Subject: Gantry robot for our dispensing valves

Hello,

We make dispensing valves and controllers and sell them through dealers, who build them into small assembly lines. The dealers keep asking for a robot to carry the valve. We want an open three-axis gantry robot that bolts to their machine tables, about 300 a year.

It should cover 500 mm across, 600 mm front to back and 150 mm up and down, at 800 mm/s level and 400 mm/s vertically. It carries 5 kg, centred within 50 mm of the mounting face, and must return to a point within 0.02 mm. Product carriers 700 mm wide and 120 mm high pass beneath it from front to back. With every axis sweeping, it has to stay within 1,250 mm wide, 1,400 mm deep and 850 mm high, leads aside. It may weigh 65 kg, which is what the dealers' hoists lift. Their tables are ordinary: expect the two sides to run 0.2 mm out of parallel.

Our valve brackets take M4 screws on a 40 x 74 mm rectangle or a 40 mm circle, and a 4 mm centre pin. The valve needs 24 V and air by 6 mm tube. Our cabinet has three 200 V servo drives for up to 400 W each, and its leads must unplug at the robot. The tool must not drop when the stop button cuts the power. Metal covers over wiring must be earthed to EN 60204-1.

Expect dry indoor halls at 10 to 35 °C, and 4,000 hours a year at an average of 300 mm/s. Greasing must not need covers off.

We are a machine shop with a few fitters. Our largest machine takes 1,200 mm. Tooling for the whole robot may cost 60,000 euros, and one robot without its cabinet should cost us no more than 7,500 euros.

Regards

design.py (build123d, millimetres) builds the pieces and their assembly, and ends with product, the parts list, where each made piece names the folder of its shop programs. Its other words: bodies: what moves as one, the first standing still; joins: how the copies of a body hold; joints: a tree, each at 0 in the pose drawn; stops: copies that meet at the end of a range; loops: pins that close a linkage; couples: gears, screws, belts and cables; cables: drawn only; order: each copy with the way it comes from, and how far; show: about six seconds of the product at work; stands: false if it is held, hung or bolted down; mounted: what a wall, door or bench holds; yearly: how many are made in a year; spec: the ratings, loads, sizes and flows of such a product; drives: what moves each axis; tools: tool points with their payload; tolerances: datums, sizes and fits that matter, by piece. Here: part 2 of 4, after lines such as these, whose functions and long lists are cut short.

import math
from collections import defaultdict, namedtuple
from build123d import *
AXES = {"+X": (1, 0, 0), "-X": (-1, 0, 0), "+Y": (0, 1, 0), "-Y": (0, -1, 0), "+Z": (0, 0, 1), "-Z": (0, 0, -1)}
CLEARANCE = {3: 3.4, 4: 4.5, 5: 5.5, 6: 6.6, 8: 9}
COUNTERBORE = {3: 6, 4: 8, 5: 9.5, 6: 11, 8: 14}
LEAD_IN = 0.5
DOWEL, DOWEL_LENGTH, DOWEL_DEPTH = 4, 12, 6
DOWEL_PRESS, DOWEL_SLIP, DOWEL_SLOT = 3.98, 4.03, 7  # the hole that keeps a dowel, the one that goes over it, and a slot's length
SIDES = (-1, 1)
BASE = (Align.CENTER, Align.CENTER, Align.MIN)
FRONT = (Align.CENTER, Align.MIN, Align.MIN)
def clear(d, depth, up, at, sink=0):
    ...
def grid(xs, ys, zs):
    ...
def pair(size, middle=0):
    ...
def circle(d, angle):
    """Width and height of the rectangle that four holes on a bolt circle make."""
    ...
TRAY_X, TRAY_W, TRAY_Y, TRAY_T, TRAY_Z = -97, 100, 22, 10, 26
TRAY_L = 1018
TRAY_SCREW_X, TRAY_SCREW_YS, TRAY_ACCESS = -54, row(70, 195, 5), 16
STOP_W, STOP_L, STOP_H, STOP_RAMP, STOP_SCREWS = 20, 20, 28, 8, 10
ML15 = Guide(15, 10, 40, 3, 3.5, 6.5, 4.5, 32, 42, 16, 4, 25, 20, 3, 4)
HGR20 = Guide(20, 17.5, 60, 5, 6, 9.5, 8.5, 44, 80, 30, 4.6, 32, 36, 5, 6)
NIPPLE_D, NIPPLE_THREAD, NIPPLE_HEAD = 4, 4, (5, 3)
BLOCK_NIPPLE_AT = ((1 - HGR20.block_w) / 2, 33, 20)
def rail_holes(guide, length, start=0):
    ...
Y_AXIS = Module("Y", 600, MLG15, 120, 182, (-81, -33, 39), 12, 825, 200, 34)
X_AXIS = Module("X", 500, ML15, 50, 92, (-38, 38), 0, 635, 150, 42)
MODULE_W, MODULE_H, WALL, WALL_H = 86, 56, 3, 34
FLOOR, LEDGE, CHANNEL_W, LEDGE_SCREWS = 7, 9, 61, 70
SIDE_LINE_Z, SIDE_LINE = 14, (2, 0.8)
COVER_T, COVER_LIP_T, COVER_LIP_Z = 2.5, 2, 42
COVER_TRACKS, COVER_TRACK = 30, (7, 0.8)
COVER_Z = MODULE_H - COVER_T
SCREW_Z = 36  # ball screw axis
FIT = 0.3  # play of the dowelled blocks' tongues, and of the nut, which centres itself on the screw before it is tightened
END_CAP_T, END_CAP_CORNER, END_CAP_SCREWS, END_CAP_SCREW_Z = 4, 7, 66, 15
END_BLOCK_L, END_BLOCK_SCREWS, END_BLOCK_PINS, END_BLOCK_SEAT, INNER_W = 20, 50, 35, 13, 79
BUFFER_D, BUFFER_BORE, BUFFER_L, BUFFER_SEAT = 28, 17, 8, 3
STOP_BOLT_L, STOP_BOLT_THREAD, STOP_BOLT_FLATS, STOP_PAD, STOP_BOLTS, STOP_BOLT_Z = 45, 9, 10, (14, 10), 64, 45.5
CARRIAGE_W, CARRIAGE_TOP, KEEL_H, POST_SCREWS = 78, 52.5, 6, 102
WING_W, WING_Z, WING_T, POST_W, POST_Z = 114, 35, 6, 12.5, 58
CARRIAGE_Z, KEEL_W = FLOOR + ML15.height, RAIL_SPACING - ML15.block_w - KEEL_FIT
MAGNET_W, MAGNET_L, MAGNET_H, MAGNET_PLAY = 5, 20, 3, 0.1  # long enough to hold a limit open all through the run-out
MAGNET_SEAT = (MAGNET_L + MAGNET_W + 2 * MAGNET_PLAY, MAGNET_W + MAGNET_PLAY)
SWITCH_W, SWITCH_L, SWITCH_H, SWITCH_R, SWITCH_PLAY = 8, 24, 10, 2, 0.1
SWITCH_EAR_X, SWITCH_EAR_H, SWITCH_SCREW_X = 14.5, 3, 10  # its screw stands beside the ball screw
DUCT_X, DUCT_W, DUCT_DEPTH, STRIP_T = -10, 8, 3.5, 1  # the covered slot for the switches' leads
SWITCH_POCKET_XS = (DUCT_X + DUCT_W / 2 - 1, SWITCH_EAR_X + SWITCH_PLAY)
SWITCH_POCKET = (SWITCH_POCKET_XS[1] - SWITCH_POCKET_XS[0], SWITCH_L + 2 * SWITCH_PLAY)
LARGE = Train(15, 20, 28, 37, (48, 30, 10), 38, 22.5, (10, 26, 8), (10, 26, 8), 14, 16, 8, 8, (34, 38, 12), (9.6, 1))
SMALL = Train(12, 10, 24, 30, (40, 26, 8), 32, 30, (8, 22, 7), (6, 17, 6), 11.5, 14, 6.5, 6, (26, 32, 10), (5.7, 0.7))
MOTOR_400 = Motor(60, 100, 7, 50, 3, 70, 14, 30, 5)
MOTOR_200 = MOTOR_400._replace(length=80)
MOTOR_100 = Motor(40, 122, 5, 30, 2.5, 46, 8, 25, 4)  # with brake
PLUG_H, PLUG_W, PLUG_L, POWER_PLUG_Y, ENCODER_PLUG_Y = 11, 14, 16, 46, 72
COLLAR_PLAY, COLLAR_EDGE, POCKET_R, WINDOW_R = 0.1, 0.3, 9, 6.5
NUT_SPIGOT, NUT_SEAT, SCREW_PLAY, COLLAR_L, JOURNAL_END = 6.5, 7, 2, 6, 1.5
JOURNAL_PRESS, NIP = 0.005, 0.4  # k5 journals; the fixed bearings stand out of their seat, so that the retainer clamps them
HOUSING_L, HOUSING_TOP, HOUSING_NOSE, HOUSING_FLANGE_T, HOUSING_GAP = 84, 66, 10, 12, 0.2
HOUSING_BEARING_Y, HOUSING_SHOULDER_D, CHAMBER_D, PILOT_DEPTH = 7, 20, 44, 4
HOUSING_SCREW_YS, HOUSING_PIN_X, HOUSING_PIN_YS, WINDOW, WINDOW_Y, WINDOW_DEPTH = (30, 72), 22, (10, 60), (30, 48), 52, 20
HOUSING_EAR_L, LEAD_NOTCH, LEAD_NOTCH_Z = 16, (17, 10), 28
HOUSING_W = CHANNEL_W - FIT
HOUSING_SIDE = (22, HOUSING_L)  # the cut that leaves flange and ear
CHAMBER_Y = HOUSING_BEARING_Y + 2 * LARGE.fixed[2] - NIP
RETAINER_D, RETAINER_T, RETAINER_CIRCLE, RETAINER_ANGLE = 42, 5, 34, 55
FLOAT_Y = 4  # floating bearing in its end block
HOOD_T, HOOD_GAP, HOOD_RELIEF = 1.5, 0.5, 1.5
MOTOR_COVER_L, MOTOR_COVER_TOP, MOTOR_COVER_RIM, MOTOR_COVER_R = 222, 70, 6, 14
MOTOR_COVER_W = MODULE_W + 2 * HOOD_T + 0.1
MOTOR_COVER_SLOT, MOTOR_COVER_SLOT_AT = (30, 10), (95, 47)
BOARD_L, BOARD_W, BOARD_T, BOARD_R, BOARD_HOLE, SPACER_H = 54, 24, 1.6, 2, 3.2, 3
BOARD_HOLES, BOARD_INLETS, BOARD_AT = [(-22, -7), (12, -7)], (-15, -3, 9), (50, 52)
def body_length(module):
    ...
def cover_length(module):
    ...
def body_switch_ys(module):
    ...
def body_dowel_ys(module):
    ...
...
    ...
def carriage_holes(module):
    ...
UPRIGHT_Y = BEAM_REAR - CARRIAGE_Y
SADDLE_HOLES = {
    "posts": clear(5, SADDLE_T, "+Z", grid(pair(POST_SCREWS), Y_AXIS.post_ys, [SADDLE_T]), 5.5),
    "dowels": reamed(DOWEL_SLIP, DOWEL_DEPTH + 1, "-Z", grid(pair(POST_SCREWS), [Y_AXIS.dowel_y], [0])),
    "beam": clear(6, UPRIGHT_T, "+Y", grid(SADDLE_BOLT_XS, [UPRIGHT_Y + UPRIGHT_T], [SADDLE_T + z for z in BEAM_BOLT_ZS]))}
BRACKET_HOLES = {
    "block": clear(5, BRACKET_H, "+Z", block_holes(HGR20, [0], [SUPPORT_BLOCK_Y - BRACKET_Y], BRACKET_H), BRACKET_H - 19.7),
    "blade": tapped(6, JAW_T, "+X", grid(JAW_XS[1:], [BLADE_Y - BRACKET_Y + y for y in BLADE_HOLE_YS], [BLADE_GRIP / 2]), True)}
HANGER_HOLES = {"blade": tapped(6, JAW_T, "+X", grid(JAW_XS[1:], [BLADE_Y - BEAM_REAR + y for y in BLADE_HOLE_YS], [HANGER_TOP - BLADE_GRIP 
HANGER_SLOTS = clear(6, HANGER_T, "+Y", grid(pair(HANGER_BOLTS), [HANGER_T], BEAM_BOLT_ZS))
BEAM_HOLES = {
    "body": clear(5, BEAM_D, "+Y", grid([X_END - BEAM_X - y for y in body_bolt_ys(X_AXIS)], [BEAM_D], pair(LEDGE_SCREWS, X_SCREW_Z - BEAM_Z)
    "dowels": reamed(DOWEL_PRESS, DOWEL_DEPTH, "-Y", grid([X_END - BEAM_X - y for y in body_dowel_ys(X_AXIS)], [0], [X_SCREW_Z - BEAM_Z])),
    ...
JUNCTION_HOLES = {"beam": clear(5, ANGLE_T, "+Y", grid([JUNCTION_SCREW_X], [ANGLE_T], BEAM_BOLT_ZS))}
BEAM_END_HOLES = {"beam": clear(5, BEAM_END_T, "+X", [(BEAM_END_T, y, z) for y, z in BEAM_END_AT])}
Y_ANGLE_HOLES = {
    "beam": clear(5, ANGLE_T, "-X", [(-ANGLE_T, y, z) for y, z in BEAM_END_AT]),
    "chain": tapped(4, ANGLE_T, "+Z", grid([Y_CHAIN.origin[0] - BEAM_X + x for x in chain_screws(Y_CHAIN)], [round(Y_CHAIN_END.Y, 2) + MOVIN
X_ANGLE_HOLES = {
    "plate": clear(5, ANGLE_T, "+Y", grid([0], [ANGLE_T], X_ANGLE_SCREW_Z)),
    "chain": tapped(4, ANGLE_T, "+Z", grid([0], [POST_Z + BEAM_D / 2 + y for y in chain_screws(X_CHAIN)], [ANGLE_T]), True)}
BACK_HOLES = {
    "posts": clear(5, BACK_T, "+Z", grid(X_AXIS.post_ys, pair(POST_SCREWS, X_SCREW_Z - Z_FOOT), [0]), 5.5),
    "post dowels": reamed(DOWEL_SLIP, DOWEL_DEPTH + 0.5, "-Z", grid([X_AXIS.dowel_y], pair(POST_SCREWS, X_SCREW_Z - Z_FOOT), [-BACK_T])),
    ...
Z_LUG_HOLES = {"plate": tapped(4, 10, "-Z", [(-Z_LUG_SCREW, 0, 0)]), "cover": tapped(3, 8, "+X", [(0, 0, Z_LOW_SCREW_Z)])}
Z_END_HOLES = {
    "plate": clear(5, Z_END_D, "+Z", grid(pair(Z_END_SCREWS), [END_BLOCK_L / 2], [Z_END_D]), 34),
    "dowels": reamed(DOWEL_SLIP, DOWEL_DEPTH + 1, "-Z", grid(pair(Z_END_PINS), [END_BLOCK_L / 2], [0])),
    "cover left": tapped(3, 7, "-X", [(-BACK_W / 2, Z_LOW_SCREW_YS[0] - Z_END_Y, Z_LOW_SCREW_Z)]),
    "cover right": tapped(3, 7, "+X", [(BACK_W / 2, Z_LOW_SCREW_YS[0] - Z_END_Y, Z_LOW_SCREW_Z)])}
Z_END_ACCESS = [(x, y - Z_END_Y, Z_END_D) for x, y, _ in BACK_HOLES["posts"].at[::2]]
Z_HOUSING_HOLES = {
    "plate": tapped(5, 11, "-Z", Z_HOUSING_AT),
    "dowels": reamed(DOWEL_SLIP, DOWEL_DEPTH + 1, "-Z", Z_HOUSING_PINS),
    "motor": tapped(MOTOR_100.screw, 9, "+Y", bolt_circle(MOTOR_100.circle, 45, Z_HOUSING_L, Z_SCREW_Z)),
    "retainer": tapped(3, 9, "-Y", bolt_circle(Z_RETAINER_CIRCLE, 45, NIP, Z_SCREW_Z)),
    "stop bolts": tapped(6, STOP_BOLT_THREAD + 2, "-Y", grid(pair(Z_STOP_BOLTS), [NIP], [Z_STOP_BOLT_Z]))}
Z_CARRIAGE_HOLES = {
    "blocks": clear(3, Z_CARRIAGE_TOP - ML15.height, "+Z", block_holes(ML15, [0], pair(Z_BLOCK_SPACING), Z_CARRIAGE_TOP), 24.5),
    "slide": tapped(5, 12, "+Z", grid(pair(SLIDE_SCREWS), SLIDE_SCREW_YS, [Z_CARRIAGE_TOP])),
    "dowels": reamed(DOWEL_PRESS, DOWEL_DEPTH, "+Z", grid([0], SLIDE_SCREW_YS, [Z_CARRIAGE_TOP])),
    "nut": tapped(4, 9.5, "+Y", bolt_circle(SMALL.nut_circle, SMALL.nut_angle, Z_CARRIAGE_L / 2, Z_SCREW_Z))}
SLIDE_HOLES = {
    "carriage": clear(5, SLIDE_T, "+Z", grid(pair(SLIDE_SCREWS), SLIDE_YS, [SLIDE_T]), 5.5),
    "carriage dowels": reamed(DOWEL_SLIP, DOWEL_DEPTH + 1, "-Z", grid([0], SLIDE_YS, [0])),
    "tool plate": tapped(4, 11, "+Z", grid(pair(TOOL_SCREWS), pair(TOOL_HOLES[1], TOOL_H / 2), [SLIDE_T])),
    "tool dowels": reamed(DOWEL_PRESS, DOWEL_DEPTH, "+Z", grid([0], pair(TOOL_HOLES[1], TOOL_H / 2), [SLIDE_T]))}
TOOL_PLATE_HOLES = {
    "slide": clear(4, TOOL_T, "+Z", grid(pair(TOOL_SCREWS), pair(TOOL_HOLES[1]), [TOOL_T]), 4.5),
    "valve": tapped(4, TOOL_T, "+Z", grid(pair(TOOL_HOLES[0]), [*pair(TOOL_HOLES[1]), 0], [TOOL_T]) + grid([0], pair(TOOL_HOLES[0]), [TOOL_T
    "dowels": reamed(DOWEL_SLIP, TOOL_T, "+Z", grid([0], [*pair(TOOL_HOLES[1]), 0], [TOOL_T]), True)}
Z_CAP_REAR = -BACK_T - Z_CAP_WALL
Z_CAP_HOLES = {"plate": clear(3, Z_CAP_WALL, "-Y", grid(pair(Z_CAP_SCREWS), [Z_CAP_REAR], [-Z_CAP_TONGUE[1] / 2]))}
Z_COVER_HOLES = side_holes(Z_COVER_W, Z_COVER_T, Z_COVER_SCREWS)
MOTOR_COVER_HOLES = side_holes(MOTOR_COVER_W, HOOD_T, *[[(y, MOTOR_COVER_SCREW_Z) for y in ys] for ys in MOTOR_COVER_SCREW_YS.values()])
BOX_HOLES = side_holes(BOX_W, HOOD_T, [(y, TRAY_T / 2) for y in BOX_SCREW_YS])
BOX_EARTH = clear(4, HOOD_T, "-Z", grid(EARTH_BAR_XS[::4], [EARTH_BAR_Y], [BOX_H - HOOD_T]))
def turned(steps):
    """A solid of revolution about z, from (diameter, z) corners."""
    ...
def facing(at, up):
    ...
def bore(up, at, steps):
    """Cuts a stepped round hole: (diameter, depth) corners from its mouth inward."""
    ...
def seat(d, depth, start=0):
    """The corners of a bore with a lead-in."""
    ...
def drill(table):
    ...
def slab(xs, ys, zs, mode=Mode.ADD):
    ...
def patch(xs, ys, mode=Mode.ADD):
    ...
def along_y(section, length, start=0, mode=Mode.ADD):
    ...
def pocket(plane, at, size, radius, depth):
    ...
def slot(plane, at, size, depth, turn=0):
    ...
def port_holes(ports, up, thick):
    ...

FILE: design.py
def make_chain_tray():
    with BuildPart() as part:
        Box(TRAY_W, TRAY_L, TRAY_T, align=FRONT)
        chamfer(part.edges().group_by(Axis.Z)[-1], LEAD_IN)
        bore("+Z", TRAY_NOTCHES, [(TRAY_ACCESS, 0), (TRAY_ACCESS, TRAY_T)])  # for the host's bolts
        drill(TRAY_HOLES)
    return part.part


def make_rail_stop():
    with BuildPart() as part:
        Box(STOP_W, STOP_L, STOP_H, align=BASE)
        chamfer(part.edges().filter_by(Axis.X).group_by(Axis.Z)[-1].sort_by(Axis.Y)[0], STOP_RAMP)
        drill(STOP_HOLES)
    return part.part


def clamp_outline():
    with BuildSketch() as outline:
        patch(pair(CLAMP_W), (0, CLAMP_H))
        fillet(outline.vertices().group_by(Axis.Y)[-1], CLAMP_R)
        for line, x in CLAMP_LANES.items():
            with Locations((x, -CLAMP_NIP)):
                Circle(line_d(line) / 2, mode=Mode.SUBTRACT)
    return outline.sketch


def make_cable_clamp():
    with BuildPart() as part:
        along_y(clamp_outline(), CLAMP_T, -CLAMP_T / 2)
        drill(CLAMP_HOLES)
    return part.part


# ---------------------------------------------------------------- module pieces
def body_section(stock=0):
    with BuildSketch() as section:
        patch(pair(MODULE_W), (0, WALL_H))
        patch(pair(MODULE_W - 2 * WALL), (LEDGE + stock, WALL_H), Mode.SUBTRACT)
        patch(pair(CHANNEL_W - 2 * stock), (FLOOR + stock, WALL_H), Mode.SUBTRACT)
        patch(pair(DUCT_W, DUCT_X), (FLOOR - DUCT_DEPTH, WALL_H), Mode.SUBTRACT)
        fillet(section.vertices().group_by(Axis.Y)[-1], 1)
        for side in SIDES:
            patch(pair(2 * SIDE_LINE[1], side * MODULE_W / 2), pair(SIDE_LINE[0], SIDE_LINE_Z), Mode.SUBTRACT)
    return section.sketch


def module_body(module):
    with BuildPart() as part:
        along_y(body_section(), body_length(module))
        slot(Plane.XY.offset(FLOOR), [(0, body_dowel_ys(module)[0])], (DOWEL_SLOT, DOWEL_SLIP), FLOOR, 90)  # the far dowel only clocks it
        for y in body_switch_ys(module):
            pocket(Plane.XY.offset(FLOOR), (sum(SWITCH_POCKET_XS) / 2, y), SWITCH_POCKET, SWITCH_R, DUCT_DEPTH)
        drill(body_holes(module))
    return part.part


def make_y_body():
    return module_body(Y_AXIS)


def make_x_body():
    return module_body(X_AXIS)


def cover_section():
    with BuildSketch() as section:
        patch(pair(MODULE_W), (COVER_LIP_Z, MODULE_H))
        fillet(section.vertices().group_by(Axis.Y)[-1], COVER_LIP_T)
        patch(pair(MODULE_W - 2 * COVER_LIP_T), (COVER_LIP_Z, COVER_Z), Mode.SUBTRACT)
        fillet(section.vertices().group_by(Axis.Y)[0], 0.6)
        for x in pair(COVER_TRACKS):
            patch(pair(COVER_TRACK[0], x), pair(2 * COVER_TRACK[1], MODULE_H), Mode.SUBTRACT)
    return section.sketch


def module_cover(module):
    with BuildPart() as part:
        along_y(cover_section(), cover_length(module))
        drill(cover_holes(module))
    return part.part


def make_y_cover():
    return module_cover(Y_AXIS)


def make_x_cover():
    return module_cover(X_AXIS)


def floating_seat(train, depth, z):
    bore("-Y", [(0, 0, z)], seat(train.floating[1], depth) + [(train.d + SCREW_PLAY, depth), (train.d + SCREW_PLAY, END_BLOCK_L)])
    bore("+Y", [(0, END_BLOCK_L, z)], seat(BUFFER_D, BUFFER_SEAT))


def make_end_block():
    with BuildPart() as part:
        slab(pair(INNER_W), (0, END_BLOCK_L), (LEDGE + HOUSING_GAP, COVER_Z))
        slab(pair(CHANNEL_W - FIT), (0, END_BLOCK_L), (FLOOR, COVER_Z))
        floating_seat(LARGE, END_BLOCK_SEAT, SCREW_Z)
        drill(END_BLOCK_HOLES)
    return part.part


def end_cap_outline():
    with BuildSketch() as outline:
        patch(pair(MODULE_W), (0, MODULE_H))
        chamfer(outline.vertices().group_by(Axis.Y)[0], END_CAP_CORNER)
        fillet(outline.vertices().group_by(Axis.Y)[-1], COVER_LIP_T)
    return outline.sketch


def make_end_cap():
    with BuildPart() as part:
        along_y(end_cap_outline(), END_CAP_T, -END_CAP_T)
        drill(END_CAP_HOLES)
    return part.part


def housing_side(side):
    return side * (HOUSING_W + HOUSING_SIDE[0]) / 2, HOUSING_EAR_L + HOUSING_SIDE[1] / 2


def make_motor_housing():
    with BuildPart() as part:
        slab(pair(INNER_W), (0, HOUSING_L), (LEDGE, COVER_Z))
        for side in SIDES:
            pocket(Plane.XY.offset(COVER_Z), housing_side(side), HOUSING_SIDE, POCKET_R, COVER_Z - LEDGE - HOUSING_FLANGE_T)
        slab(pair(HOUSING_W), (0, HOUSING_L), (FLOOR + HOUSING_GAP, LEDGE))
        slab(pair(HOUSING_W), (HOUSING_NOSE, HOUSING_L), (COVER_Z, HOUSING_TOP))
        slot(Plane.XZ, [(-INNER_W / 2, LEAD_NOTCH_Z)], LEAD_NOTCH, HOUSING_EAR_L + POCKET_R)
        chamber, bearings = HOUSING_L - CHAMBER_Y, HOUSING_L - HOUSING_BEARING_Y
        bore("+Y", [(0, HOUSING_L, SCREW_Z)], seat(MOTOR_400.pilot, PILOT_DEPTH) + [(CHAMBER_D, PILOT_DEPTH), (CHAMBER_D, chamber)]
             + seat(LARGE.fixed[1], bearings, chamber) + [(HOUSING_SHOULDER_D, bearings), (HOUSING_SHOULDER_D, HOUSING_L)])
        pocket(Plane.XY.offset(HOUSING_TOP), (0, WINDOW_Y), WINDOW, WINDOW_R, WINDOW_DEPTH)  # for the keys of coupling and lock nut
        drill(HOUSING_HOLES)
    return part.part


def make_retainer():
    with BuildPart() as part:
        Cylinder(RETAINER_D / 2, RETAINER_T, align=BASE)
        chamfer(part.edges().filter_by(GeomType.CIRCLE), LEAD_IN)
        Hole(HOUSING_SHOULDER_D / 2)
        drill(RETAINER_HOLES)
    return part.part


def collar(train):
    with BuildPart() as part:
        Cylinder(train.shoulder / 2, COLLAR_L, align=BASE)
        chamfer(part.edges().filter_by(GeomType.CIRCLE), COLLAR_EDGE)
        Hole((train.fixed[0] + COLLAR_PLAY) / 2)
    return part.part


def make_collar():
    return collar(LARGE)


def make_z_collar():
    return collar(SMALL)


def carriage_section(stock=0):
    with BuildSketch() as section:
        patch(pair(CARRIAGE_W), (CARRIAGE_Z - stock, CARRIAGE_TOP))
        patch(pair(KEEL_W + 2 * stock), (CARRIAGE_Z - KEEL_H, CARRIAGE_Z))
        patch(pair(WING_W), (WING_Z, WING_Z + WING_T))
        for side in SIDES:
            patch((side * (WING_W / 2 - POST_W), side * WING_W / 2), (WING_Z, POST_Z + stock))
        with Locations((0, SCREW_Z)):
            Circle((LARGE.d + SCREW_PLAY) / 2, mode=Mode.SUBTRACT)
    return section.sketch


def magnet_seat(x, y, z):
    slot(Plane.XY.offset(z + MAGNET_H), [(x, y)], MAGNET_SEAT, MAGNET_H, 90)


def carriage(module):
    with BuildPart() as part:
        along_y(carriage_section(), module.carriage_l, -module.carriage_l / 2)
        bore("+Y", [(0, module.carriage_l / 2, SCREW_Z)], seat(LARGE.nut_d + FIT, NUT_SEAT))
        magnet_seat(0, 0, CARRIAGE_Z - KEEL_H)
        drill(carriage_holes(module))
    return part.part


def make_carriage():
    return carriage(X_AXIS)


def make_y_carriage():
    return carriage(Y_AXIS)


def arch(width, low, top, radius):
    with BuildSketch() as outline:
        patch(pair(width), (low, top))
        fillet(outline.vertices().group_by(Axis.Y)[-1], radius)
    return outline.sketch


def channel(width, low, top, radius, thick):
    with BuildSketch() as section:
        add(arch(width, low, top, radius))
        add(arch(width - 2 * thick, low, top - thick, radius - thick), mode=Mode.SUBTRACT)
    return section.sketch


def hood_flap(width, low, top, radius):
    """The end wall of a hood, below its bend."""
    with BuildSketch() as outline:
        add(arch(width, low, top, radius))
        patch(pair(width), (top - 2 * HOOD_T, top), Mode.SUBTRACT)
    return outline.sketch


def hood(width, length, low, top, radius):
    """A channel whose top is folded down to close its far end."""
    neck, fold = width - 2 * radius - 2 * HOOD_RELIEF, 2 * HOOD_T
    with BuildPart() as part:
        along_y(channel(width, low, top, radius, HOOD_T), length - HOOD_T - HOOD_GAP)
        slab(pair(width - 2 * radius), (length - fold - HOOD_RELIEF, length), (top - fold, top), Mode.SUBTRACT)
        slab(pair(neck), (0, length - fold), (top - HOOD_T, top))
        with BuildSketch(Plane.YZ):
            with Locations((length - fold, top - fold)):
                Circle(fold)
                Circle(HOOD_T, mode=Mode.SUBTRACT)
                Rectangle(fold, fold, align=Align.MIN, mode=Mode.INTERSECT)
        extrude(amount=neck / 2, both=True)
        along_y(hood_flap(width, low, top, radius), HOOD_T, length - HOOD_T)
    return part.part


def make_motor_cover():
    with BuildPart() as part:
        add(hood(MOTOR_COVER_W, MOTOR_COVER_L, MOTOR_COVER_RIM, MOTOR_COVER_TOP, MOTOR_COVER_R))
        slot(Plane.YZ.offset(MOTOR_COVER_W / 2), [MOTOR_COVER_SLOT_AT], MOTOR_COVER_SLOT, HOOD_T)
        drill(MOTOR_COVER_HOLES)
    return part.part


def make_connector_box():
    with BuildPart() as part:
        add(hood(BOX_W, BOX_L, 0, BOX_H, BOX_R))
        pocket(Plane.YZ.offset(BOX_W / 2), (BOX_WINDOW_Y, BOX_LINE_Z), BOX_WINDOW, BOX_WINDOW_R, HOOD_T)
        port_holes(REAR_PORTS, "-Y", HOOD_T)
        port_holes(SIDE_PORTS, "+X", HOOD_T)
        drill({**BOX_HOLES, "earth": BOX_EARTH})
    return part.part


def make_sensor_board():
    with BuildPart() as part:
        with BuildSketch():
            RectangleRounded(BOARD_L, BOARD_W, BOARD_R)
            with Locations(*BOARD_HOLES):
                Circle(BOARD_HOLE / 2, mode=Mode.SUBTRACT)
        extrude(amount=BOARD_T)
    return part.part


# ---------------------------------------------------------------- beam pieces
def saddle_section(stock=0):
    rear, top = UPRIGHT_Y + UPRIGHT_T, SADDLE_T + UPRIGHT_H
    with BuildSketch() as section:
        patch(SADDLE_YS, (-stock, SADDLE_T))
        chamfer(section.vertices().sort_by_distance((SADDLE_YS[0], SADDLE_T, 0))[0], SADDLE_CHAMFER)
        patch((UPRIGHT_Y - stock, rear), (SADDLE_T, top))
        fillet(section.vertices().sort_by_distance((rear, SADDLE_T, 0))[0], UPRIGHT_R)
        if stock:
            patch((SADDLE_YS[0] + SADDLE_CHAMFER, UPRIGHT_Y), (SADDLE_T, SADDLE_T + stock))
    return section.sketch


def make_saddle():
    with BuildPart() as part:
        extrude(Plane.YZ * saddle_section(), amount=WING_W / 2, both=True)
        drill(SADDLE_HOLES)
    return part.part


def make_follower_bracket():
    with BuildPart() as part:
        Box(BRACKET_W, BRACKET_L, BRACKET_H, align=FRONT)
        slab(JAW_XS, (BRACKET_L, BLADE_Y + BLADE_W - BRACKET_Y), (0, BLADE_GRIP))
        drill(BRACKET_HOLES)
    return part.part


def make_follower_hanger():
    with BuildPart() as part:
        slab(pair(HANGER_W), (0, HANGER_T), (HANGER_FOOT, HANGER_TOP))
        slab(JAW_XS, (HANGER_T, BLADE_Y + BLADE_W - BEAM_REAR), (HANGER_TOP - BLADE_GRIP, HANGER_TOP))
        slot(Plane.XZ, [(x, z) for x, _, z in HANGER_SLOTS.at], (CLEARANCE[6] + HANGER_SLOT, CLEARANCE[6]), HANGER_T)  # so that the blade is set straight
        drill(HANGER_HOLES)
    return part.part


def blade_outline(height):
    with BuildSketch() as outline:
        patch((0, BLADE_W), (0, height))
        fillet(outline.vertices(), 1.5)
        with Locations(*[(y, z) for y in BLADE_HOLE_YS for z in {BLADE_GRIP / 2, height - BLADE_GRIP / 2}]):
            Circle(CLEARANCE[6] / 2, mode=Mode.SUBTRACT)
    return outline.sketch


def make_follower_blade():
    with BuildPart() as part:
        extrude(blade_outline(BLADE_H), amount=BLADE_T)
    return part.part


def make_blade_clamp():
    with BuildPart() as part:
        extrude(blade_outline(BLADE_GRIP), amount=BLADE_CLAMP_T)
    return part.part


def beam_section(stock=0):
    rear = BEAM_D - BEAM_REAR_T
    with BuildSketch() as section:
        patch((-stock, BEAM_D), (0, BEAM_H))
        patch((-BEAM_LEDGE, 0), (0, BEAM_LEDGE_H))
        fillet(section.vertices().group_by(Axis.Y)[-1], 1)
        patch((BEAM_FRONT_T, rear), (BEAM_FLOOR_T, BEAM_WEB_Z), Mode.SUBTRACT)
        patch((BEAM_FRONT_T, rear), (BEAM_WEB_Z + BEAM_WEB_T, BEAM_H - BEAM_TOP_T), Mode.SUBTRACT)
        patch((BEAM_FRONT_T - BEAM_LEDGE, BEAM_FRONT_T), (BEAM_CORNER, BEAM_LEDGE_H - BEAM_FRONT_T), Mode.SUBTRACT)
        patch((0, BEAM_PAD_T), pair(BEAM_DOWEL_PAD_H, X_SCREW_Z - BEAM_Z))
        with BuildLine():
            brace = Line((BEAM_FRONT_T / 2, BEAM_BRACE_Z), (BEAM_D - BEAM_PAD_T / 2, BEAM_WEB_Z))
        SlotArc(brace, BEAM_WEB_T)
        for z in BEAM_BOLT_ZS:
            patch((BEAM_D - BEAM_PAD_T, BEAM_D), pair(BEAM_PAD_H, z))
        for ys in ((BEAM_FRONT_T, BEAM_CORNER), (BEAM_D - BEAM_CORNER, rear)):
            for zs in ((BEAM_FLOOR_T, BEAM_CORNER), (BEAM_H - BEAM_CORNER, BEAM_H - BEAM_TOP_T)):
                patch(ys, zs)
        for face, z, width, depth in BEAM_GROOVES:
            patch((face - stock, face + depth), pair(width, z), Mode.SUBTRACT)
    return section.sketch


def make_beam():
    with BuildPart() as part:
        extrude(Plane.YZ * beam_section(), amount=BEAM_L, dir=(1, 0, 0))
        pocket(Plane.XY.offset(BEAM_H), (BEAM_SLOT_X - BEAM_X, BEAM_D / 2), BEAM_SLOT, BEAM_SLOT_R, BEAM_TOP_T)
        pocket(Plane.XZ.offset(BEAM_REAR_T - BEAM_D), (BEAM_SLOT_X - BEAM_X, BEAM_WINDOW_Z), BEAM_SLOT, BEAM_SLOT_R, BEAM_REAR_T)
        drill(BEAM_HOLES)
    return part.part


def beam_end_outline():
    with BuildSketch() as outline:
        patch((-BEAM_LEDGE, BEAM_D), (0, BEAM_H))
        fillet(outline.vertices(), 1.5)
    return outline.sketch


def make_beam_end_plate():
    with BuildPart() as part:
        extrude(Plane.YZ * beam_end_outline(), amount=BEAM_END_T, dir=(1, 0, 0))
        drill(BEAM_END_HOLES)
    return part.part

def angle_section(corner, reach, rise):
    """A bent angle: its outside corner, and how far its level and its upright leg run from there."""
    (x, y), along, up = corner, math.copysign(ANGLE_T, reach), math.copysign(ANGLE_T, rise)
    with BuildSketch() as section:
        patch((x, x + reach), (y, y + up))
        patch((x, x + along), (y, y + rise))
        for spot, radius in (((x + along, y + up), ANGLE_R), ((x, y), ANGLE_R + ANGLE_T)):
            fillet(section.vertices().sort_by_distance((*spot, 0))[0], radius)
    return section.sketch


def make_y_chain_bracket():
    top = Y_ANGLE_H + ANGLE_T
    with BuildPart() as part:
        along_y(angle_section((0, top), -Y_ANGLE_REACH, Y_ANGLE_FOOT - top), Y_ANGLE_W, (BEAM_D - Y_ANGLE_W) / 2)
        drill(Y_ANGLE_HOLES)
    return part.part


def make_x_chain_bracket():
    with BuildPart() as part:
        extrude(Plane.YZ * angle_section((0, 0), X_ANGLE_REACH, X_ANGLE_H), amount=X_ANGLE_W / 2, both=True)
        slab((TAB_X, 0), (0, ANGLE_T), (TAB_Z, X_ANGLE_H))
        port_holes(TOOL_PORTS, "+Y", ANGLE_T)
        drill(X_ANGLE_HOLES)
    return part.part


def make_junction_bracket():
    with BuildPart() as part:
        extrude(Plane.XY.offset(JUNCTION_ZS[0]) * angle_section((0, 0), -JUNCTION_FOOT, JUNCTION_REACH), amount=JUNCTION_ZS[1] - JUNCTION_ZS[0], dir=(0, 0, 1))
        port_holes(JUNCTION_PORTS, "+X", ANGLE_T)
        drill(JUNCTION_HOLES)
    return part.part


# ---------------------------------------------------------------- Z pieces
def make_z_back_plate():
    with BuildPart() as part:
        slab(pair(BACK_LOW_W), (0, Z_STEP_Y), (-BACK_T, 0))
        slab(pair(BACK_W), (Z_STEP_Y, Z_COVER_H), (-BACK_T, 0))
        slab((-BACK_LOW_W / 2, BACK_RELIEF_X), (0, BACK_RELIEF_Y), (-BACK_T, 0), Mode.SUBTRACT)
        pocket(Plane.XY, (0, BACK_WINDOW_Y), BACK_WINDOW, POCKET_R, BACK_T - BACK_FLOOR)
        slot(Plane.XY, [(Z_DUCT_X, Z_DUCT_Y)], (Z_DUCT_L, DUCT_W), DUCT_DEPTH, 90)
        for y in Z_SWITCH_YS:
            pocket(Plane.XY, (Z_SWITCH_X - sum(SWITCH_POCKET_XS) / 2, y), SWITCH_POCKET, SWITCH_R, DUCT_DEPTH)
        bore("+Z", [(*Z_GLAND_AT, 0)], [(Z_GLAND_D, 0), (Z_GLAND_D, BACK_T)])
        drill(BACK_HOLES)
    return part.part


def make_z_end_block():
    with BuildPart() as part:
        Box(BACK_W, END_BLOCK_L, Z_END_D, align=FRONT)
        floating_seat(SMALL, Z_END_SEAT, Z_SCREW_Z)
        bore("+Z", Z_END_ACCESS, [(COUNTERBORE[5], 0), (COUNTERBORE[5], Z_END_D)])  # for the screws that hold the unit to the X carriage
        drill(Z_END_HOLES)
    return part.part


def make_z_cover_lug():
    with BuildPart() as part:
        Box(*Z_LUG, align=(Align.MAX, Align.CENTER, Align.MIN))
        drill(Z_LUG_HOLES)
    return part.part


def make_z_housing():
    bearings = 2 * SMALL.fixed[2]
    with BuildPart() as part:
        slab(pair(Z_HOUSING_W), (NIP, Z_HOUSING_L), (0, Z_HOUSING_TOP))
        bore("-Y", [(0, 0, Z_SCREW_Z)], seat(SMALL.fixed[1], bearings, NIP) + [(Z_RETAINER_BORE, bearings), (Z_RETAINER_BORE, Z_HOUSING_L)])
        bore("+Y", [(0, Z_HOUSING_L, Z_SCREW_Z)], seat(MOTOR_100.pilot, Z_HOUSING_L - bearings - Z_SHOULDER_T))
        pocket(Plane.XY.offset(Z_HOUSING_TOP), (0, Z_WINDOW_Y), Z_WINDOW, WINDOW_R, Z_WINDOW_DEPTH)  # for the keys of coupling and lock nut
        drill(Z_HOUSING_HOLES)
    return part.part


def make_z_retainer():
    with BuildPart() as part:
        Cylinder(Z_RETAINER_D / 2, Z_RETAINER_T, align=BASE)
        chamfer(part.edges().filter_by(GeomType.CIRCLE), LEAD_IN)
        Hole(Z_RETAINER_BORE / 2)
        drill(Z_RETAINER_HOLES)
    return part.part


def make_z_carriage():
    with BuildPart() as part:
        slab(pair(Z_CARRIAGE_W), pair(Z_CARRIAGE_L), (ML15.height, Z_CARRIAGE_TOP))
        slab((ML15.block_w / 2, Z_CARRIAGE_W / 2), pair(Z_CARRIAGE_L), (ML15.height - KEEL_H, ML15.height))
        way = SMALL.d + SCREW_PLAY
        bore("+Y", [(0, Z_CARRIAGE_L / 2, Z_SCREW_Z)], seat(SMALL.nut_d + FIT, NUT_SEAT) + [(way, NUT_SEAT), (way, Z_CARRIAGE_L)])
        magnet_seat(Z_SWITCH_X, Z_MAGNET_Y, ML15.height - KEEL_H)
        drill(Z_CARRIAGE_HOLES)
    return part.part


def make_z_slide():
    with BuildPart() as part:
        Box(SLIDE_W, SLIDE_L, SLIDE_T, align=FRONT)
        chamfer(part.edges().group_by(Axis.Z)[-1], LEAD_IN)
        drill(SLIDE_HOLES)
    return part.part


def make_tool_plate():
    with BuildPart() as part:
        Box(TOOL_W, TOOL_H, TOOL_T, align=BASE)
        chamfer(part.edges().group_by(Axis.Z)[-1], LEAD_IN)
        drill(TOOL_PLATE_HOLES)
    return part.part


def make_z_cover():
    with BuildPart() as part:
        along_y(channel(Z_COVER_W, -BACK_T, Z_FRONT, Z_COVER_R, Z_COVER_T), Z_COVER_H - HOOD_GAP)
        pocket(Plane.XY.offset(Z_FRONT), (0, 0), (Z_NOTCH[0], 2 * Z_NOTCH[1]), Z_COVER_T, Z_COVER_T)
        slab(pair(Z_COVER_W), (0, Z_STEP_Y), (-BACK_T, Z_STEP_Z), Mode.SUBTRACT)
        bore("-X", [(-Z_COVER_W / 2, *Z_GREASE_AT)], [(Z_GREASE_D, 0), (Z_GREASE_D, Z_COVER_T)])
        drill(Z_COVER_HOLES)
    return part.part


Z_CAP_CREST = Z_FRONT - math.sqrt(Z_CAP_R ** 2 - (Z_CAP_R - Z_CAP_H + Z_CAP_LAND) ** 2)


def z_cap_form(inset, edge):
    """The cap filled, or the room inside it: x runs across, y forward, and z up from its rim."""
    with BuildPart() as part:
        with BuildSketch():
            add(arch(Z_COVER_W - 2 * inset, Z_CAP_REAR + inset, Z_FRONT - inset, Z_COVER_R - inset))
        extrude(amount=Z_CAP_H, taper=Z_CAP_DRAFT)
        with BuildSketch(Plane.YZ):
            patch((Z_CAP_REAR, Z_CAP_CREST), (0, Z_CAP_H - inset))
            with Locations((Z_CAP_CREST, Z_CAP_H - Z_CAP_R)):
                Circle(Z_CAP_R - inset)
        extrude(amount=Z_COVER_W, both=True, mode=Mode.INTERSECT)
        top = [line for face in part.faces() if face.normal_at().Z > 0.5 for line in face.edges()]
        rear = part.faces().sort_by(Axis.Y)[0].edges().sort_by(Axis.X)
        fillet([line for line in top if top.count(line) == 1] + [rear[0], rear[-1]], edge)
    return part.part


def z_cap_ribs(ys):
    with BuildSketch() as ribs:
        with Locations(*[(side * (Z_CAP_GUIDE_X - Z_CAP_RIB[0] / 2), y) for side in SIDES for y in ys]):
            Rectangle(*Z_CAP_RIB)
    return ribs.sketch


def z_cap_moulding():
    with BuildPart() as room:
        add(z_cap_form(Z_CAP_WALL, Z_CAP_FILLET))
        extrude(z_cap_ribs((-BACK_T / 2, *Z_CAP_GUIDE_YS)), amount=Z_CAP_H, taper=-Z_CAP_RIB_DRAFT, mode=Mode.SUBTRACT)
        fillet([line for line in room.edges(Select.NEW) if line.center().Z > Z_CAP_RIB_ROOT], Z_CAP_RIB_ROOT)
    with BuildPart() as part:
        add(z_cap_form(0, Z_CAP_EDGE))
        add(room.part, mode=Mode.SUBTRACT)
        extrude(z_cap_ribs(Z_CAP_GUIDE_YS), amount=-Z_CAP_GUIDE_L, taper=Z_CAP_RIB_DRAFT)
        tips = part.edges().filter_by(Axis.Y).group_by(Axis.Z)[0].group_by(Axis.X)
        chamfer(tips[0] + tips[-1], Z_CAP_LEAD_IN)
        with BuildSketch():
            patch(pair(Z_CAP_TONGUE[0]), (Z_CAP_REAR, -BACK_T))
        extrude(amount=-Z_CAP_TONGUE[1], taper=Z_CAP_RIB_DRAFT)
    return part.part


def make_z_cap():
    with BuildPart() as part:
        add(z_cap_moulding())
        drill(Z_CAP_HOLES)
    return part.part


# ---------------------------------------------------------------- bought pieces
CAP_HEADS = {3: (5.5, 2.5), 4: (7, 3), 5: (8.5, 4), 6: (10, 5)}  # ISO 4762: head, key
BUTTON_HEADS = {3: (5.7, 1.65, 2), 4: (7.6, 2.2, 2.5), 5: (9.5, 2.75, 3)}  # ISO 7380: head, height, key
WASHER = (6.4, 12, 1.6)  # ISO 7089 M6
LUG_T, TOOTHED_T = 0.8, 0.5  # a toothed washer, DIN 6798, is two screw diameters across


def make_screw(d, length, button=False):
    if button:
        head, high, key = BUTTON_HEADS[d]
        crown = [(head, 0.15 * high), (0.91 * head, 0.4 * high), (0.72 * head, 0.75 * high), (0.5 * head, high)]
    else:
        (head, key), high = CAP_HEADS[d], d
        crown = [(head, 0.9 * high), (0.9 * head, high)]
    with BuildPart() as part:
        add(turned([(0, -length), (0.77 * d, -length), (d, 0.12 * d - length), (d, 0), (head, 0), *crown, (0, high)]))
        with BuildSketch(Plane.XY.offset(high)):
            RegularPolygon(key / 2, 6, major_radius=False)
        extrude(amount=-0.55 * high, mode=Mode.SUBTRACT)
    return part.part


def make_locking_screw(d, length):
    # The captive washer's teeth are left out
    with BuildPart() as part:
        with Locations((0, 0, TOOTHED_T)):
            add(make_screw(d, length, True))
        Cylinder(d, TOOTHED_T, align=BASE)
    return part.part


def make_block_of(width, length, height):
    with BuildPart() as part:
        Box(width, length, height, align=BASE)
    return part.part


def make_ring(bore_d, outside, length):
    with BuildPart() as part:
        Cylinder(outside / 2, length, align=BASE)
        if bore_d:
            Hole(bore_d / 2)
    return part.part


def make_dowel():
    return turned([(0, 0), (0.8 * DOWEL, 0), (DOWEL, 0.4), (DOWEL, DOWEL_LENGTH - 0.4), (0.8 * DOWEL, DOWEL_LENGTH), (0, DOWEL_LENGTH)])


def make_bearing_ring(sizes, outer):
    # Balls and cage are left out
    d, outside, width = sizes
    race = d + 0.32 * (outside - d)
    return make_ring(race + 0.6, outside, width) if outer else make_ring(d, race, width)


def make_nut(d, flats, length):
    with BuildPart() as part:
        with BuildSketch():
            RegularPolygon(flats / 2, 6, major_radius=False)
            Circle(d / 2, mode=Mode.SUBTRACT)
        extrude(amount=length)
    return part.part


def make_stop_bolt():
    pad_d, pad_l = STOP_PAD
    with BuildPart() as part:
        add(make_nut(6, STOP_BOLT_FLATS, STOP_BOLT_L - pad_l))
        add(turned([(0, -STOP_BOLT_THREAD), (6, -STOP_BOLT_THREAD), (6, STOP_BOLT_L - pad_l - 2), (pad_d, STOP_BOLT_L - pad_l - 2),
                    (pad_d, STOP_BOLT_L - 1), (pad_d - 2, STOP_BOLT_L), (0, STOP_BOLT_L)]))
    return part.part


def make_nipple():
    flats, high = NIPPLE_HEAD
    with BuildPart() as part:
        add(make_nut(NIPPLE_D, flats, high))
        add(turned([(0, -NIPPLE_THREAD), (NIPPLE_D, -NIPPLE_THREAD), (NIPPLE_D, high), (0, high - NIPPLE_D / 2)]))
    return part.part


def nipple_hole(up, at):
    bore(up, [at], [(NIPPLE_D, 0), (NIPPLE_D, NIPPLE_THREAD + 1.5)])


def make_circlip(train):
    d, (groove, thick) = train.floating[0], train.clip
    with BuildPart() as part:
        add(make_ring(groove, 1.35 * d, thick))
        slab(pair(d / 8), (0, d), (0, thick), Mode.SUBTRACT)
    return part.part


def rail_section(guide, play=0):
    with BuildSketch() as section:
        patch(pair(guide.rail_w + 2 * play), (0, guide.rail_h + play))
        with Locations(*[(x, 0.68 * guide.rail_h) for x in pair(guide.rail_w + 2 * play)]):
            Circle(0.13 * guide.rail_h, mode=Mode.SUBTRACT)
    return section.sketch


def make_rail(guide, length):
    with BuildPart() as part:
        along_y(rail_section(guide), length)
        bore("+Z", grid([0], rail_holes(guide, length), [guide.rail_h]), [(guide.bore, 0), (guide.bore, guide.sink), (guide.hole, guide.sink), (guide.hole, guide.rail_h)])
    return part.part


def make_block(guide):
    with BuildPart() as part:
        slab(pair(guide.block_w), pair(0.66 * guide.block_l), (guide.gap, guide.height))
        slab(pair(guide.block_w - 1), pair(guide.block_l), (guide.gap, guide.height - 0.5))  # ball returns and seals
        along_y(rail_section(guide, 0.03), guide.block_l, -guide.block_l / 2, Mode.SUBTRACT)
        bore("+Z", block_holes(guide, [0], [0], guide.height), [(guide.thread, 0), (guide.thread, guide.deep)])
        if guide is HGR20:
            nipple_hole("-X", BLOCK_NIPPLE_AT)
    return part.part


def screw_stations(train):
    """From the fixed bearings' near face: the lock nut, the thread's end, the coupling, and the screw's end."""
    nut = 2 * train.fixed[2] + COLLAR_L
    thread = nut + train.lock_l + 1.5
    return nut, thread, thread + 1, thread + 1 + train.coupling[2]


def make_ball_screw(train, length):
    """Along z, from the floating bearing's outer face; length runs to the fixed bearings."""
    # The ball track is left plain
    (small, _, width), (journal, _, wide), (groove, clip) = train.floating, train.fixed, train.clip
    _, thread, _, end = (length + v for v in screw_stations(train))
    tip, wall, tight = -clip - JOURNAL_END, -clip - 0.1, JOURNAL_PRESS
    return turned([(0, tip), (small - 0.6, tip), (small, tip + 0.3), (small, wall), (groove, wall), (groove, 0), (small + tight, 0),
                   (small + tight, width), (1.4 * small, width), (1.4 * small, width + 3), (train.d, width + 5), (train.d, length - 6), (train.shoulder, length - 5),
                   (train.shoulder, length), (journal + tight, length), (journal + tight, length + 2 * wide), (journal, length + 2 * wide),
                   (journal, thread), (train.end_d, thread), (train.end_d, end - LEAD_IN), (train.end_d - 2 * LEAD_IN, end), (0, end)])


def make_ball_nut(train):
    across, high, thick = train.flange
    with BuildPart() as part:
        Cylinder(across / 2, thick, align=BASE)
        Box(across, high, thick, align=BASE, mode=Mode.INTERSECT)
        with Locations((0, 0, -NUT_SPIGOT)):
            Cylinder((train.nut_d - 0.03) / 2, NUT_SPIGOT + train.nut_out, align=BASE)
        Hole(train.d / 2 + 0.05)
        nipple_hole("+X", (across / 2, 0, thick / 2))
        drill({"flange": clear(4, thick, "+Z", grid(*map(pair, circle(train.nut_circle, train.nut_angle)), [thick]))})
    return part.part


def make_coupling(train, motor):
    d, length, hub = train.coupling
    with BuildPart() as part:
        add(turned([(train.end_d, 0), (d, 0), (d, hub), (d - 3, hub), (d - 3, length - hub), (d, length - hub), (d, length),
                    (motor.shaft, length), (motor.shaft, hub), (train.end_d, hub)]))
        for z in (hub / 2, length - hub / 2):  # the clamp screws' sockets
            bore("+Y", [(0.3 * d, d / 2, z)], [(5.5, 0), (5.5, 0.35 * d)])
    return part.part


def motor_plugs(motor):
    """The middle of the power plug and of the encoder plug, in the motor's frame."""
    return [(-(motor.size + PLUG_H) / 2, y * motor.size / MOTOR_400.size, z) for y, z in ((14, POWER_PLUG_Y), (-2, motor.length - MOTOR_200.length + ENCODER_PLUG_Y))]


def make_motor(motor):
    """The flange is on z = 0 and the body above it."""
    corners = grid(*map(pair, circle(motor.circle, 45)), [motor.flange_t])
    with BuildPart() as part:
        with BuildSketch():
            RectangleRounded(motor.size, motor.size, 3)
        extrude(amount=motor.length)
        for x, y, _ in corners:
            slab(pair(16, x + math.copysign(3.3, x)), pair(16, y + math.copysign(3.3, y)), (motor.flange_t, motor.length), Mode.SUBTRACT)
        with Locations((0, 0, -motor.pilot_l)):
            Cylinder((motor.pilot - 0.03) / 2, motor.pilot_l, align=BASE)
            Cylinder(motor.shaft / 2 + 0.03, motor.pilot_l + motor.length / 2, align=BASE, mode=Mode.SUBTRACT)
        for x, y, z in motor_plugs(motor):
            slab(pair(PLUG_H, x), pair(PLUG_W, y), pair(PLUG_L, z))
        drill({"flange": clear(motor.screw, motor.flange_t, "+Z", corners)})
    return part.part


def make_motor_shaft(motor):
    d, tip = motor.shaft, -motor.shaft_l
    return turned([(0, tip), (d - 1, tip), (d, tip + LEAD_IN), (d, motor.length / 2 - 0.05), (0, motor.length / 2 - 0.05)])


SWITCH_HOLES = {"ear": clear(3, SWITCH_EAR_H, "+Z", [(SWITCH_SCREW_X, 0, SWITCH_EAR_H)])}


def make_switch():
    with BuildPart() as part:
        with BuildSketch():
            patch((-SWITCH_W / 2, SWITCH_EAR_X), pair(SWITCH_L))
        extrude(amount=SWITCH_H)
        fillet(part.edges().filter_by(Axis.Z), SWITCH_R)
        slab((SWITCH_W / 2, SWITCH_EAR_X), pair(SWITCH_L), (SWITCH_EAR_H, SWITCH_H), Mode.SUBTRACT)
        drill(SWITCH_HOLES)
    return part.part


def make_strip(length):
    return make_block_of(DUCT_W + 0.1, length, STRIP_T)  # squeezed into its slot, and glued there with the leads


def make_port(d, way=0):
    """A socket or union: its collar and tail are below z = 0, and its thread goes up through the wall."""
    with BuildPart() as part:
        with Locations((0, 0, -PORT_COLLAR)):
            add(make_nut(d, d + 5, PORT_COLLAR))
        add(turned([(way, -PORT_TAIL), (d, -PORT_TAIL), (d, PORT_NOSE), (d - 3, PORT_NOSE), (d - 3, PORT_NOSE - LEAD_PLUG_ON), (way, PORT_NOSE - LEAD_PLUG_ON)]))
    return part.part


def make_lead_plug(d):
    """Its coupling nut starts on z = 0."""
    return turned([(0, LEAD_PLUG_ON + 0.5), (d, LEAD_PLUG_ON + 0.5), (d, 0), (d + 3, 0), (d + 3, 14), (d + 1, 14), (d - 2, LEAD_PLUG_L), (0, LEAD_PLUG_L)])


def make_grommet(hole, wall, way):
    low, high, rim = -TRIM_T, wall + TRIM_T, hole + 2 * TRIM_LIP
    return turned([(way, low), (rim, low), (rim, 0), (hole, 0), (hole, wall), (rim, wall), (rim, high), (way, high)])


def make_oblong_grommet(size, radius, wall, lanes=None):
    """Open, or shut but for a tight hole round each line."""
    with BuildPart() as part:
        for grow, z, thick in ((0, 0, wall), (TRIM_LIP, -TRIM_T, TRIM_T), (TRIM_LIP, wall, TRIM_T)):
            with BuildSketch(Plane.XY.offset(z)):
                RectangleRounded(*[side + 2 * grow for side in size], radius + grow)
                if not lanes:
                    RectangleRounded(*[side - 2 * TRIM_T for side in size], radius - TRIM_T, mode=Mode.SUBTRACT)
            extrude(amount=thick)
        for line, x in (lanes or {}).items():
            with Locations((x, 0)):
                Hole(line_d(line) / 2)
    return part.part


def make_trunking():
    deep, high = TRUNK
    with BuildPart() as part:
        slab(pair(TRUNK_L), (0, deep), pair(high))
        slab(pair(TRUNK_L), (TRUNK_T, deep - TRUNK_T), pair(high - 2 * TRUNK_T), Mode.SUBTRACT)
        slab(pair(TRUNK_L), (TRUNK_T, deep), pair(TRUNK_MOUTH), Mode.SUBTRACT)
    return part.part


def make_earth_bar():
    with BuildPart() as part:
        Box(*EARTH_BAR, align=BASE)
        with Locations(*[(x, 0) for x in EARTH_BAR_XS]):
            Hole(4 / 2)
    return part.part


def make_dust_cap():
    d = SMALL.floating[1] + 0.3  # squeezed into the bearing's seat
    return turned([(0, 0), (d, 0), (d, FLOAT_Y - 0.5), (d - 2, FLOAT_Y - 0.5), (d - 2, 0.8), (0, 0.8)])


def make_lug():
    with BuildPart() as part:
        add(make_ring(4.3, 8, LUG_T))
        slab(pair(4), (3, 8), (0, LUG_T))
        slab(pair(4), (7, 15), (0, 4))
    return part.part


def inner_stop(chain):
    return OUTER_STOP + LINK_H / 2 * math.tan(math.radians(link_stop(chain) / 2))


def cheeks(width, web, eye=None, pin=None):
    """The side plates of a link: an outer cheek with a blind eye, an inner cheek with a pin, and the web between them."""
    with BuildPart() as part:
        for layer, own, other in ((0, eye, pin), (1, pin, eye)):
            with BuildSketch() as plate:
                Polygon(*web, align=None)
                if own is not None:
                    with Locations((own, 0)):
                        Circle(CHEEK_R)
                if other is not None:
                    with Locations((other, 0)):
                        Circle(CHEEK_R + LINK_PLAY, mode=Mode.SUBTRACT)
            for side in SIDES:
                face = width / 2 - layer * (CHEEK_T + LINK_PLAY)
                extrude(Plane.XZ.offset(side * face) * plate.sketch, amount=CHEEK_T, dir=(0, side, 0))
        for x, d, length, mode in ((eye, PIN_D + 0.1, 2 * EYE_DEPTH, Mode.SUBTRACT), (pin, PIN_D, 2 * (EYE_DEPTH - LINK_PLAY), Mode.ADD)):
            if x is not None:
                with Locations(*[facing((x, side * (width / 2 - CHEEK_T), 0), "+Y") for side in SIDES]):
                    Cylinder(d / 2, length, mode=mode)
    return part.part


def make_link(chain):
    """From its eye at the origin to its pin along x; it bends toward +z."""
    half = LINK_H / 2
    web = [(OUTER_STOP, -half), (LINK_PITCH - OUTER_STOP, -half), (LINK_PITCH, 0), (LINK_PITCH - inner_stop(chain), half), (inner_stop(chain), half), (0, 0)]
    with BuildPart() as part:
        add(cheeks(chain.width, web, eye=0, pin=LINK_PITCH))
        for side in SIDES:
            zs = (side * (half - CROSSBAR_T), side * half)
            slab(pair(CROSSBAR_L, LINK_PITCH / 2), pair(chain.width - 4 * CHEEK_T - 4 * LINK_PLAY), zs)
            slab(pair(CROSSBAR_L / 2, LINK_PITCH / 2), pair(chain.width), zs)
    return part.part


def chain_end_holes(chain, way):
    return {"foot": clear(4, CHAIN_FOOT_T, "+Z", grid([MOVING_SCREW if way > 0 else -FIXED_SCREW], chain_screws(chain), [CHAIN_FOOT_T - CHAIN_LIFT]))}


def relief_x(way):
    """The face of a chain end's strain relief that looks toward its tail."""
    return way * ((MOVING_SCREW if way > 0 else FIXED_SCREW) - CHAIN_FOOT_L / 2 + RELIEF_T / 2)


def make_chain_end(chain, way):
    """Its pivot is at the origin; the tail runs along +x on the moving end and along -x on the fixed end."""
    half, tail, screw = LINK_H / 2, *((MOVING_TAIL, MOVING_SCREW) if way > 0 else (FIXED_TAIL, FIXED_SCREW))
    web = [(OUTER_STOP, -half), (tail, -half), (tail, TAIL_TIP - half), (inner_stop(chain) + 4, half), (inner_stop(chain), half), (0, 0)]
    web = [(way * x, z) for x, z in web][::way]
    with BuildPart() as part:
        add(cheeks(chain.width, web, **{"eye" if way > 0 else "pin": 0}))
        slab(pair(CHAIN_FOOT_L, way * screw), pair(chain.width - 4 * CHEEK_T - 4 * LINK_PLAY), (-CHAIN_LIFT, CHAIN_FOOT_T - CHAIN_LIFT))
        slab(pair(CHAIN_FOOT_L / 2, way * (screw + CHAIN_FOOT_L / 4)), pair(chain.width), (-CHAIN_LIFT, CHAIN_FOOT_T - CHAIN_LIFT))
        # The clip-in rubber strain relief, which grips each cable, is drawn as one with the end
        slab((relief_x(way) - way * RELIEF_T, relief_x(way)), pair(chain.width - 4 * CHEEK_T - 4 * LINK_PLAY), (-half, RELIEF_TOP))
        for line, lane in chain.lanes.items():
            d = line_d(line)
            bore("+X" if way > 0 else "-X", [(relief_x(way), lane, 0)], [(d, 0), (d, RELIEF_T)])
        drill(chain_end_holes(chain, way))
    return part.part


# ---------------------------------------------------------------- assembly, in its order
# The short screws of covers and earth lugs have captive toothed washers; all others go in with medium thread lock. The M3x30 screws of the guide blocks are class 12.9.
places, bodies, order = defaultdict(list), {"frame": []}, []
joins, joints, couples, loops, stops, drives, cables = [], [], [], [], [], [], []
HOME = Location()


def point(frame, at):
    return [round(v, 3) for v in (frame * Pos(*at)).position]


def heading(frame, way):
    way = AXES.get(way, way)
    return [round(v, 4) + 0.0 for v in ((frame * Pos(*way)).position - frame.position).normalized()]


def place(piece, spots, body):
    names = [f"{piece}-{len(places[piece]) + k + 1}" for k in range(len(spots))]
    places[piece] += spots
    bodies.setdefault(body, []).extend(names)
    return names


def step(names, frame, way, travel):
    order.append({"put": names, "from": heading(frame, way), "travel": travel})


def put(piece, body, frame, way, travel, *spots):
    """Places copies in a frame, and brings them in from one of its directions."""
    names = place(piece, [frame * spot for spot in spots or [HOME]], body)
    step(names, frame, way, travel)
    return names


def fasten(piece, body, frame, holes, lift=0, reach=0):
    """A screw in each of a set of clearance holes."""
    length = int(piece.rpartition("x")[2])
    return put(piece, body, frame, holes.up, length + holes.sink + reach + 5, *[facing(at, holes.up) * Pos(0, 0, lift - holes.sink) for at in holes.at])


def close(body, frame, holes):
    """A cover's screws. Their washers bite through its paint and earth it."""
    for side in holes.values():
        fasten("Earthing screw M3x6", body, frame, side)


def pin(host, body, frame, holes, travel=15, depth=DOWEL_DEPTH):
    names = put("Dowel", body, frame, holes.up, travel, *[facing(at, holes.up) * Pos(0, 0, -depth) for at in holes.at])
    joins.extend([name, host, "press"] for name in names)


def earth(body, frame, at, up, toward):
    lug = frame * Location(Plane(at, x_dir=Vector(AXES[toward]).cross(Vector(AXES[up])), z_dir=AXES[up]))
    put("Earth lug", body, lug, "+Z", 10)
    fasten("Earthing screw M4x6", body, lug, clear(4, LUG_T, "+Z", [(0, 0, LUG_T)]))
    return lug


def lay_ports(ports, body, frame, up, wall, socket="Signal socket", union="Air inlet"):
    """Puts each line's socket through a wall, from the side that up names. Gives their places."""
    spots = {line: frame * facing(at, up) * Rot(180, 0, 0) for line, at in ports.items()}
    for line, spot in spots.items():
        put({"power": "Power socket", "air": union}.get(line.split()[1], socket), body, spot, "-Z", PORT_NOSE + 2)
        put(f"Panel nut M{port_d(line)}", body, spot, "+Z", PORT_NOSE, Pos(0, 0, wall))
    return spots


def on_axis(y, z, turn=1):
    """A round piece on a ball screw's axis: its z runs toward the motor, or away from it."""
    return Pos(0, y, z) * Rot(-90 * turn, 0, 0)


def buffer(host, body, frame, y, z):
    name, = put("Buffer", body, frame, "+Y", 15, on_axis(y - BUFFER_SEAT, z))
    joins.append([name, host, "glue"])
    return name


def aside(name, first, frame, way, travel):
    """Makes a group of the steps from first on."""
    order[first:] = [{"group": name, "steps": order[first:]}]
    step(["@" + name], frame, way, travel)


def lay_rails(piece, guide, length, body, frame, spots, screw):
    put(piece, body, frame, "+Z", 40, *spots)
    at = [tuple((spot * Pos(0, y, guide.rail_h)).position) for spot in spots for y in rail_holes(guide, length)]
    fasten(screw, body, frame, clear(guide.screw, guide.rail_h, "+Z", at, guide.sink))
    return at


def lay_switches(name, host, body, frame, spots, strip_at):
    put("Hall switch", body, frame, "+Z", 40, *spots)
    fasten("Button screw M3x6", body, frame, SWITCH_HOLES["ear"]._replace(at=[point(spot, SWITCH_HOLES["ear"].at[0]) for spot in spots]))
    joins.append([*put(f"{name} lead strip", body, frame, "+Z", 40, Pos(*strip_at) * Pos(0, 0, -STRIP_T)), host, "glue"])


def lay_board(body, frame):
    put("Spacer", body, frame, "+Z", 10, *[Pos(x, y, -SPACER_H) for x, y in BOARD_HOLES])
    put("Sensor board", body, frame, "+Z", 20)
    fasten("Button screw M3x10", body, frame, clear(3, BOARD_T, "+Z", [(x, y, BOARD_T) for x, y in BOARD_HOLES]))


def lay_carriage(name, piece, body, frame, holes, magnet):
    first = len(order)
    copy, = put(piece, body, frame, "+Z", 60)
    joins.append([*put("Magnet", body, frame, "-Z", 10, Pos(*magnet)), copy, "glue"])
    pin(copy, body, frame, holes["dowels"])
    aside(f"{name} carriage", first, frame, "+Z", 60)
    fasten("Screw M3x30", body, frame, holes["blocks"])
    return copy


def lay_screw(name, size, train, fixed, moving, frame, nut_y, float_y, z, turn, screw):
    """Screw and nut go in, and the floating bearing holds the screw true while the nut is tightened."""
    (across, _, thick), nut_at = train.flange, frame * on_axis(nut_y, z) * Rot(0, 0, turn)
    shaft, = place(f"{name} ball screw", [frame * on_axis(float_y, z)], f"{name} screw")
    nut, = place(f"{size}Ball nut".capitalize(), [nut_at], moving)
    step([shaft, nut], frame, "+Y", nut_y + 60)
    put("Grease nipple", moving, nut_at, "+X", 8, facing((across / 2, 0, thick / 2), "+X"))
    lay_bearing(f"{size}Floating bearing".capitalize(), name, fixed, shaft, frame, float_y, z, "-Y")
    joins.append([*put(f"{size}Circlip".capitalize(), f"{name} screw", frame, "-Y", 15, on_axis(float_y - train.clip[1], z)), shaft, "snap"])
    fasten(screw, moving, frame, clear(4, thick, "+Y", bolt_circle(train.nut_circle, train.nut_angle, nut_y + thick, z)))
    return shaft, nut


def lay_stop_bolts(body, frame, holes):
    return put("Stop bolt", body, frame, holes.up, 15, *[facing(at, holes.up) for at in holes.at])[0]


def lay_bearing(piece, name, fixed, shaft, frame, y, z, way):
    inner = place(f"{piece} inner ring", [frame * on_axis(y, z)], f"{name} screw")
    outer = place(f"{piece} outer ring", [frame * on_axis(y, z)], fixed)
    step(inner + outer, frame, way, 90)
    joins.append([*inner, shaft, "press"])
    return outer[0]


def lay_motor(name, size, train, motor, fixed, shaft, frame, bearing_y, flange_y, z, turn, screw):
    rotor, (nut, _, coupling_y, _) = f"{name} screw", screw_stations(train)
    put(f"{size}Collar".capitalize(), rotor, frame, "+Y", 70, on_axis(bearing_y + nut - COLLAR_L, z))
    put(f"{size}Lock nut".capitalize(), rotor, frame, "+Y", 70, on_axis(bearing_y + nut, z))
    coupling, = put(f"{size}Coupling".capitalize(), rotor, frame, "+Y", 60, on_axis(bearing_y + coupling_y, z) * Rot(0, 0, 180))
    spot = frame * on_axis(flange_y, z) * Rot(0, 0, turn)
    parts = place(f"{name} motor", [spot], fixed) + place(f"{name} motor shaft", [spot], rotor)
    step(parts, frame, "+Y", 50)
    fasten(screw, fixed, frame, clear(motor.screw, motor.flange_t, "+Y", bolt_circle(motor.circle, 45, flange_y + motor.flange_t, z)))
    joins.extend([[coupling, shaft, "clamp"], [coupling, parts[1], "clamp"]])
    return parts, spot

def axis(name, fixed, moving, frame, z, here, first, stroke, over, sign, train, torques, speed, motor, shaft, nut, striker, buffers):
    """The slide from buffer to buffer, the screw that it follows, its stops and its drive. sign: +1 if the axis counts toward the motor."""
    ends = [sign * (first - over - here), sign * (first + stroke + over - here)]
    at, way = point(frame, (0, here, z)), heading(frame, (0, sign, 0))
    joints.append({"name": name, "type": "slide", "on": fixed, "moves": moving, "at": at, "axis": way, "range": sorted(ends)})
    joints.append({"name": f"{name} screw", "type": "hinge", "on": fixed, "moves": f"{name} screw", "at": at, "axis": way})
    couples.append({"follows": f"{name} screw", "drive": name, "ratio": -360 / train.lead, "between": [shaft, nut], "unit": True})
    stops.extend({"joint": name, "at": end, "between": [striker, stop]} for end, stop in zip(ends, buffers))
    rated, peak = (round(torque * 2000 * math.pi / train.lead * EFFICIENCY) for torque in torques)
    drives.append({"joint": name, "by": motor, "rated": rated, "peak": peak, "speed": speed, "brake": name == "Z"})


EFFICIENCY = 0.9
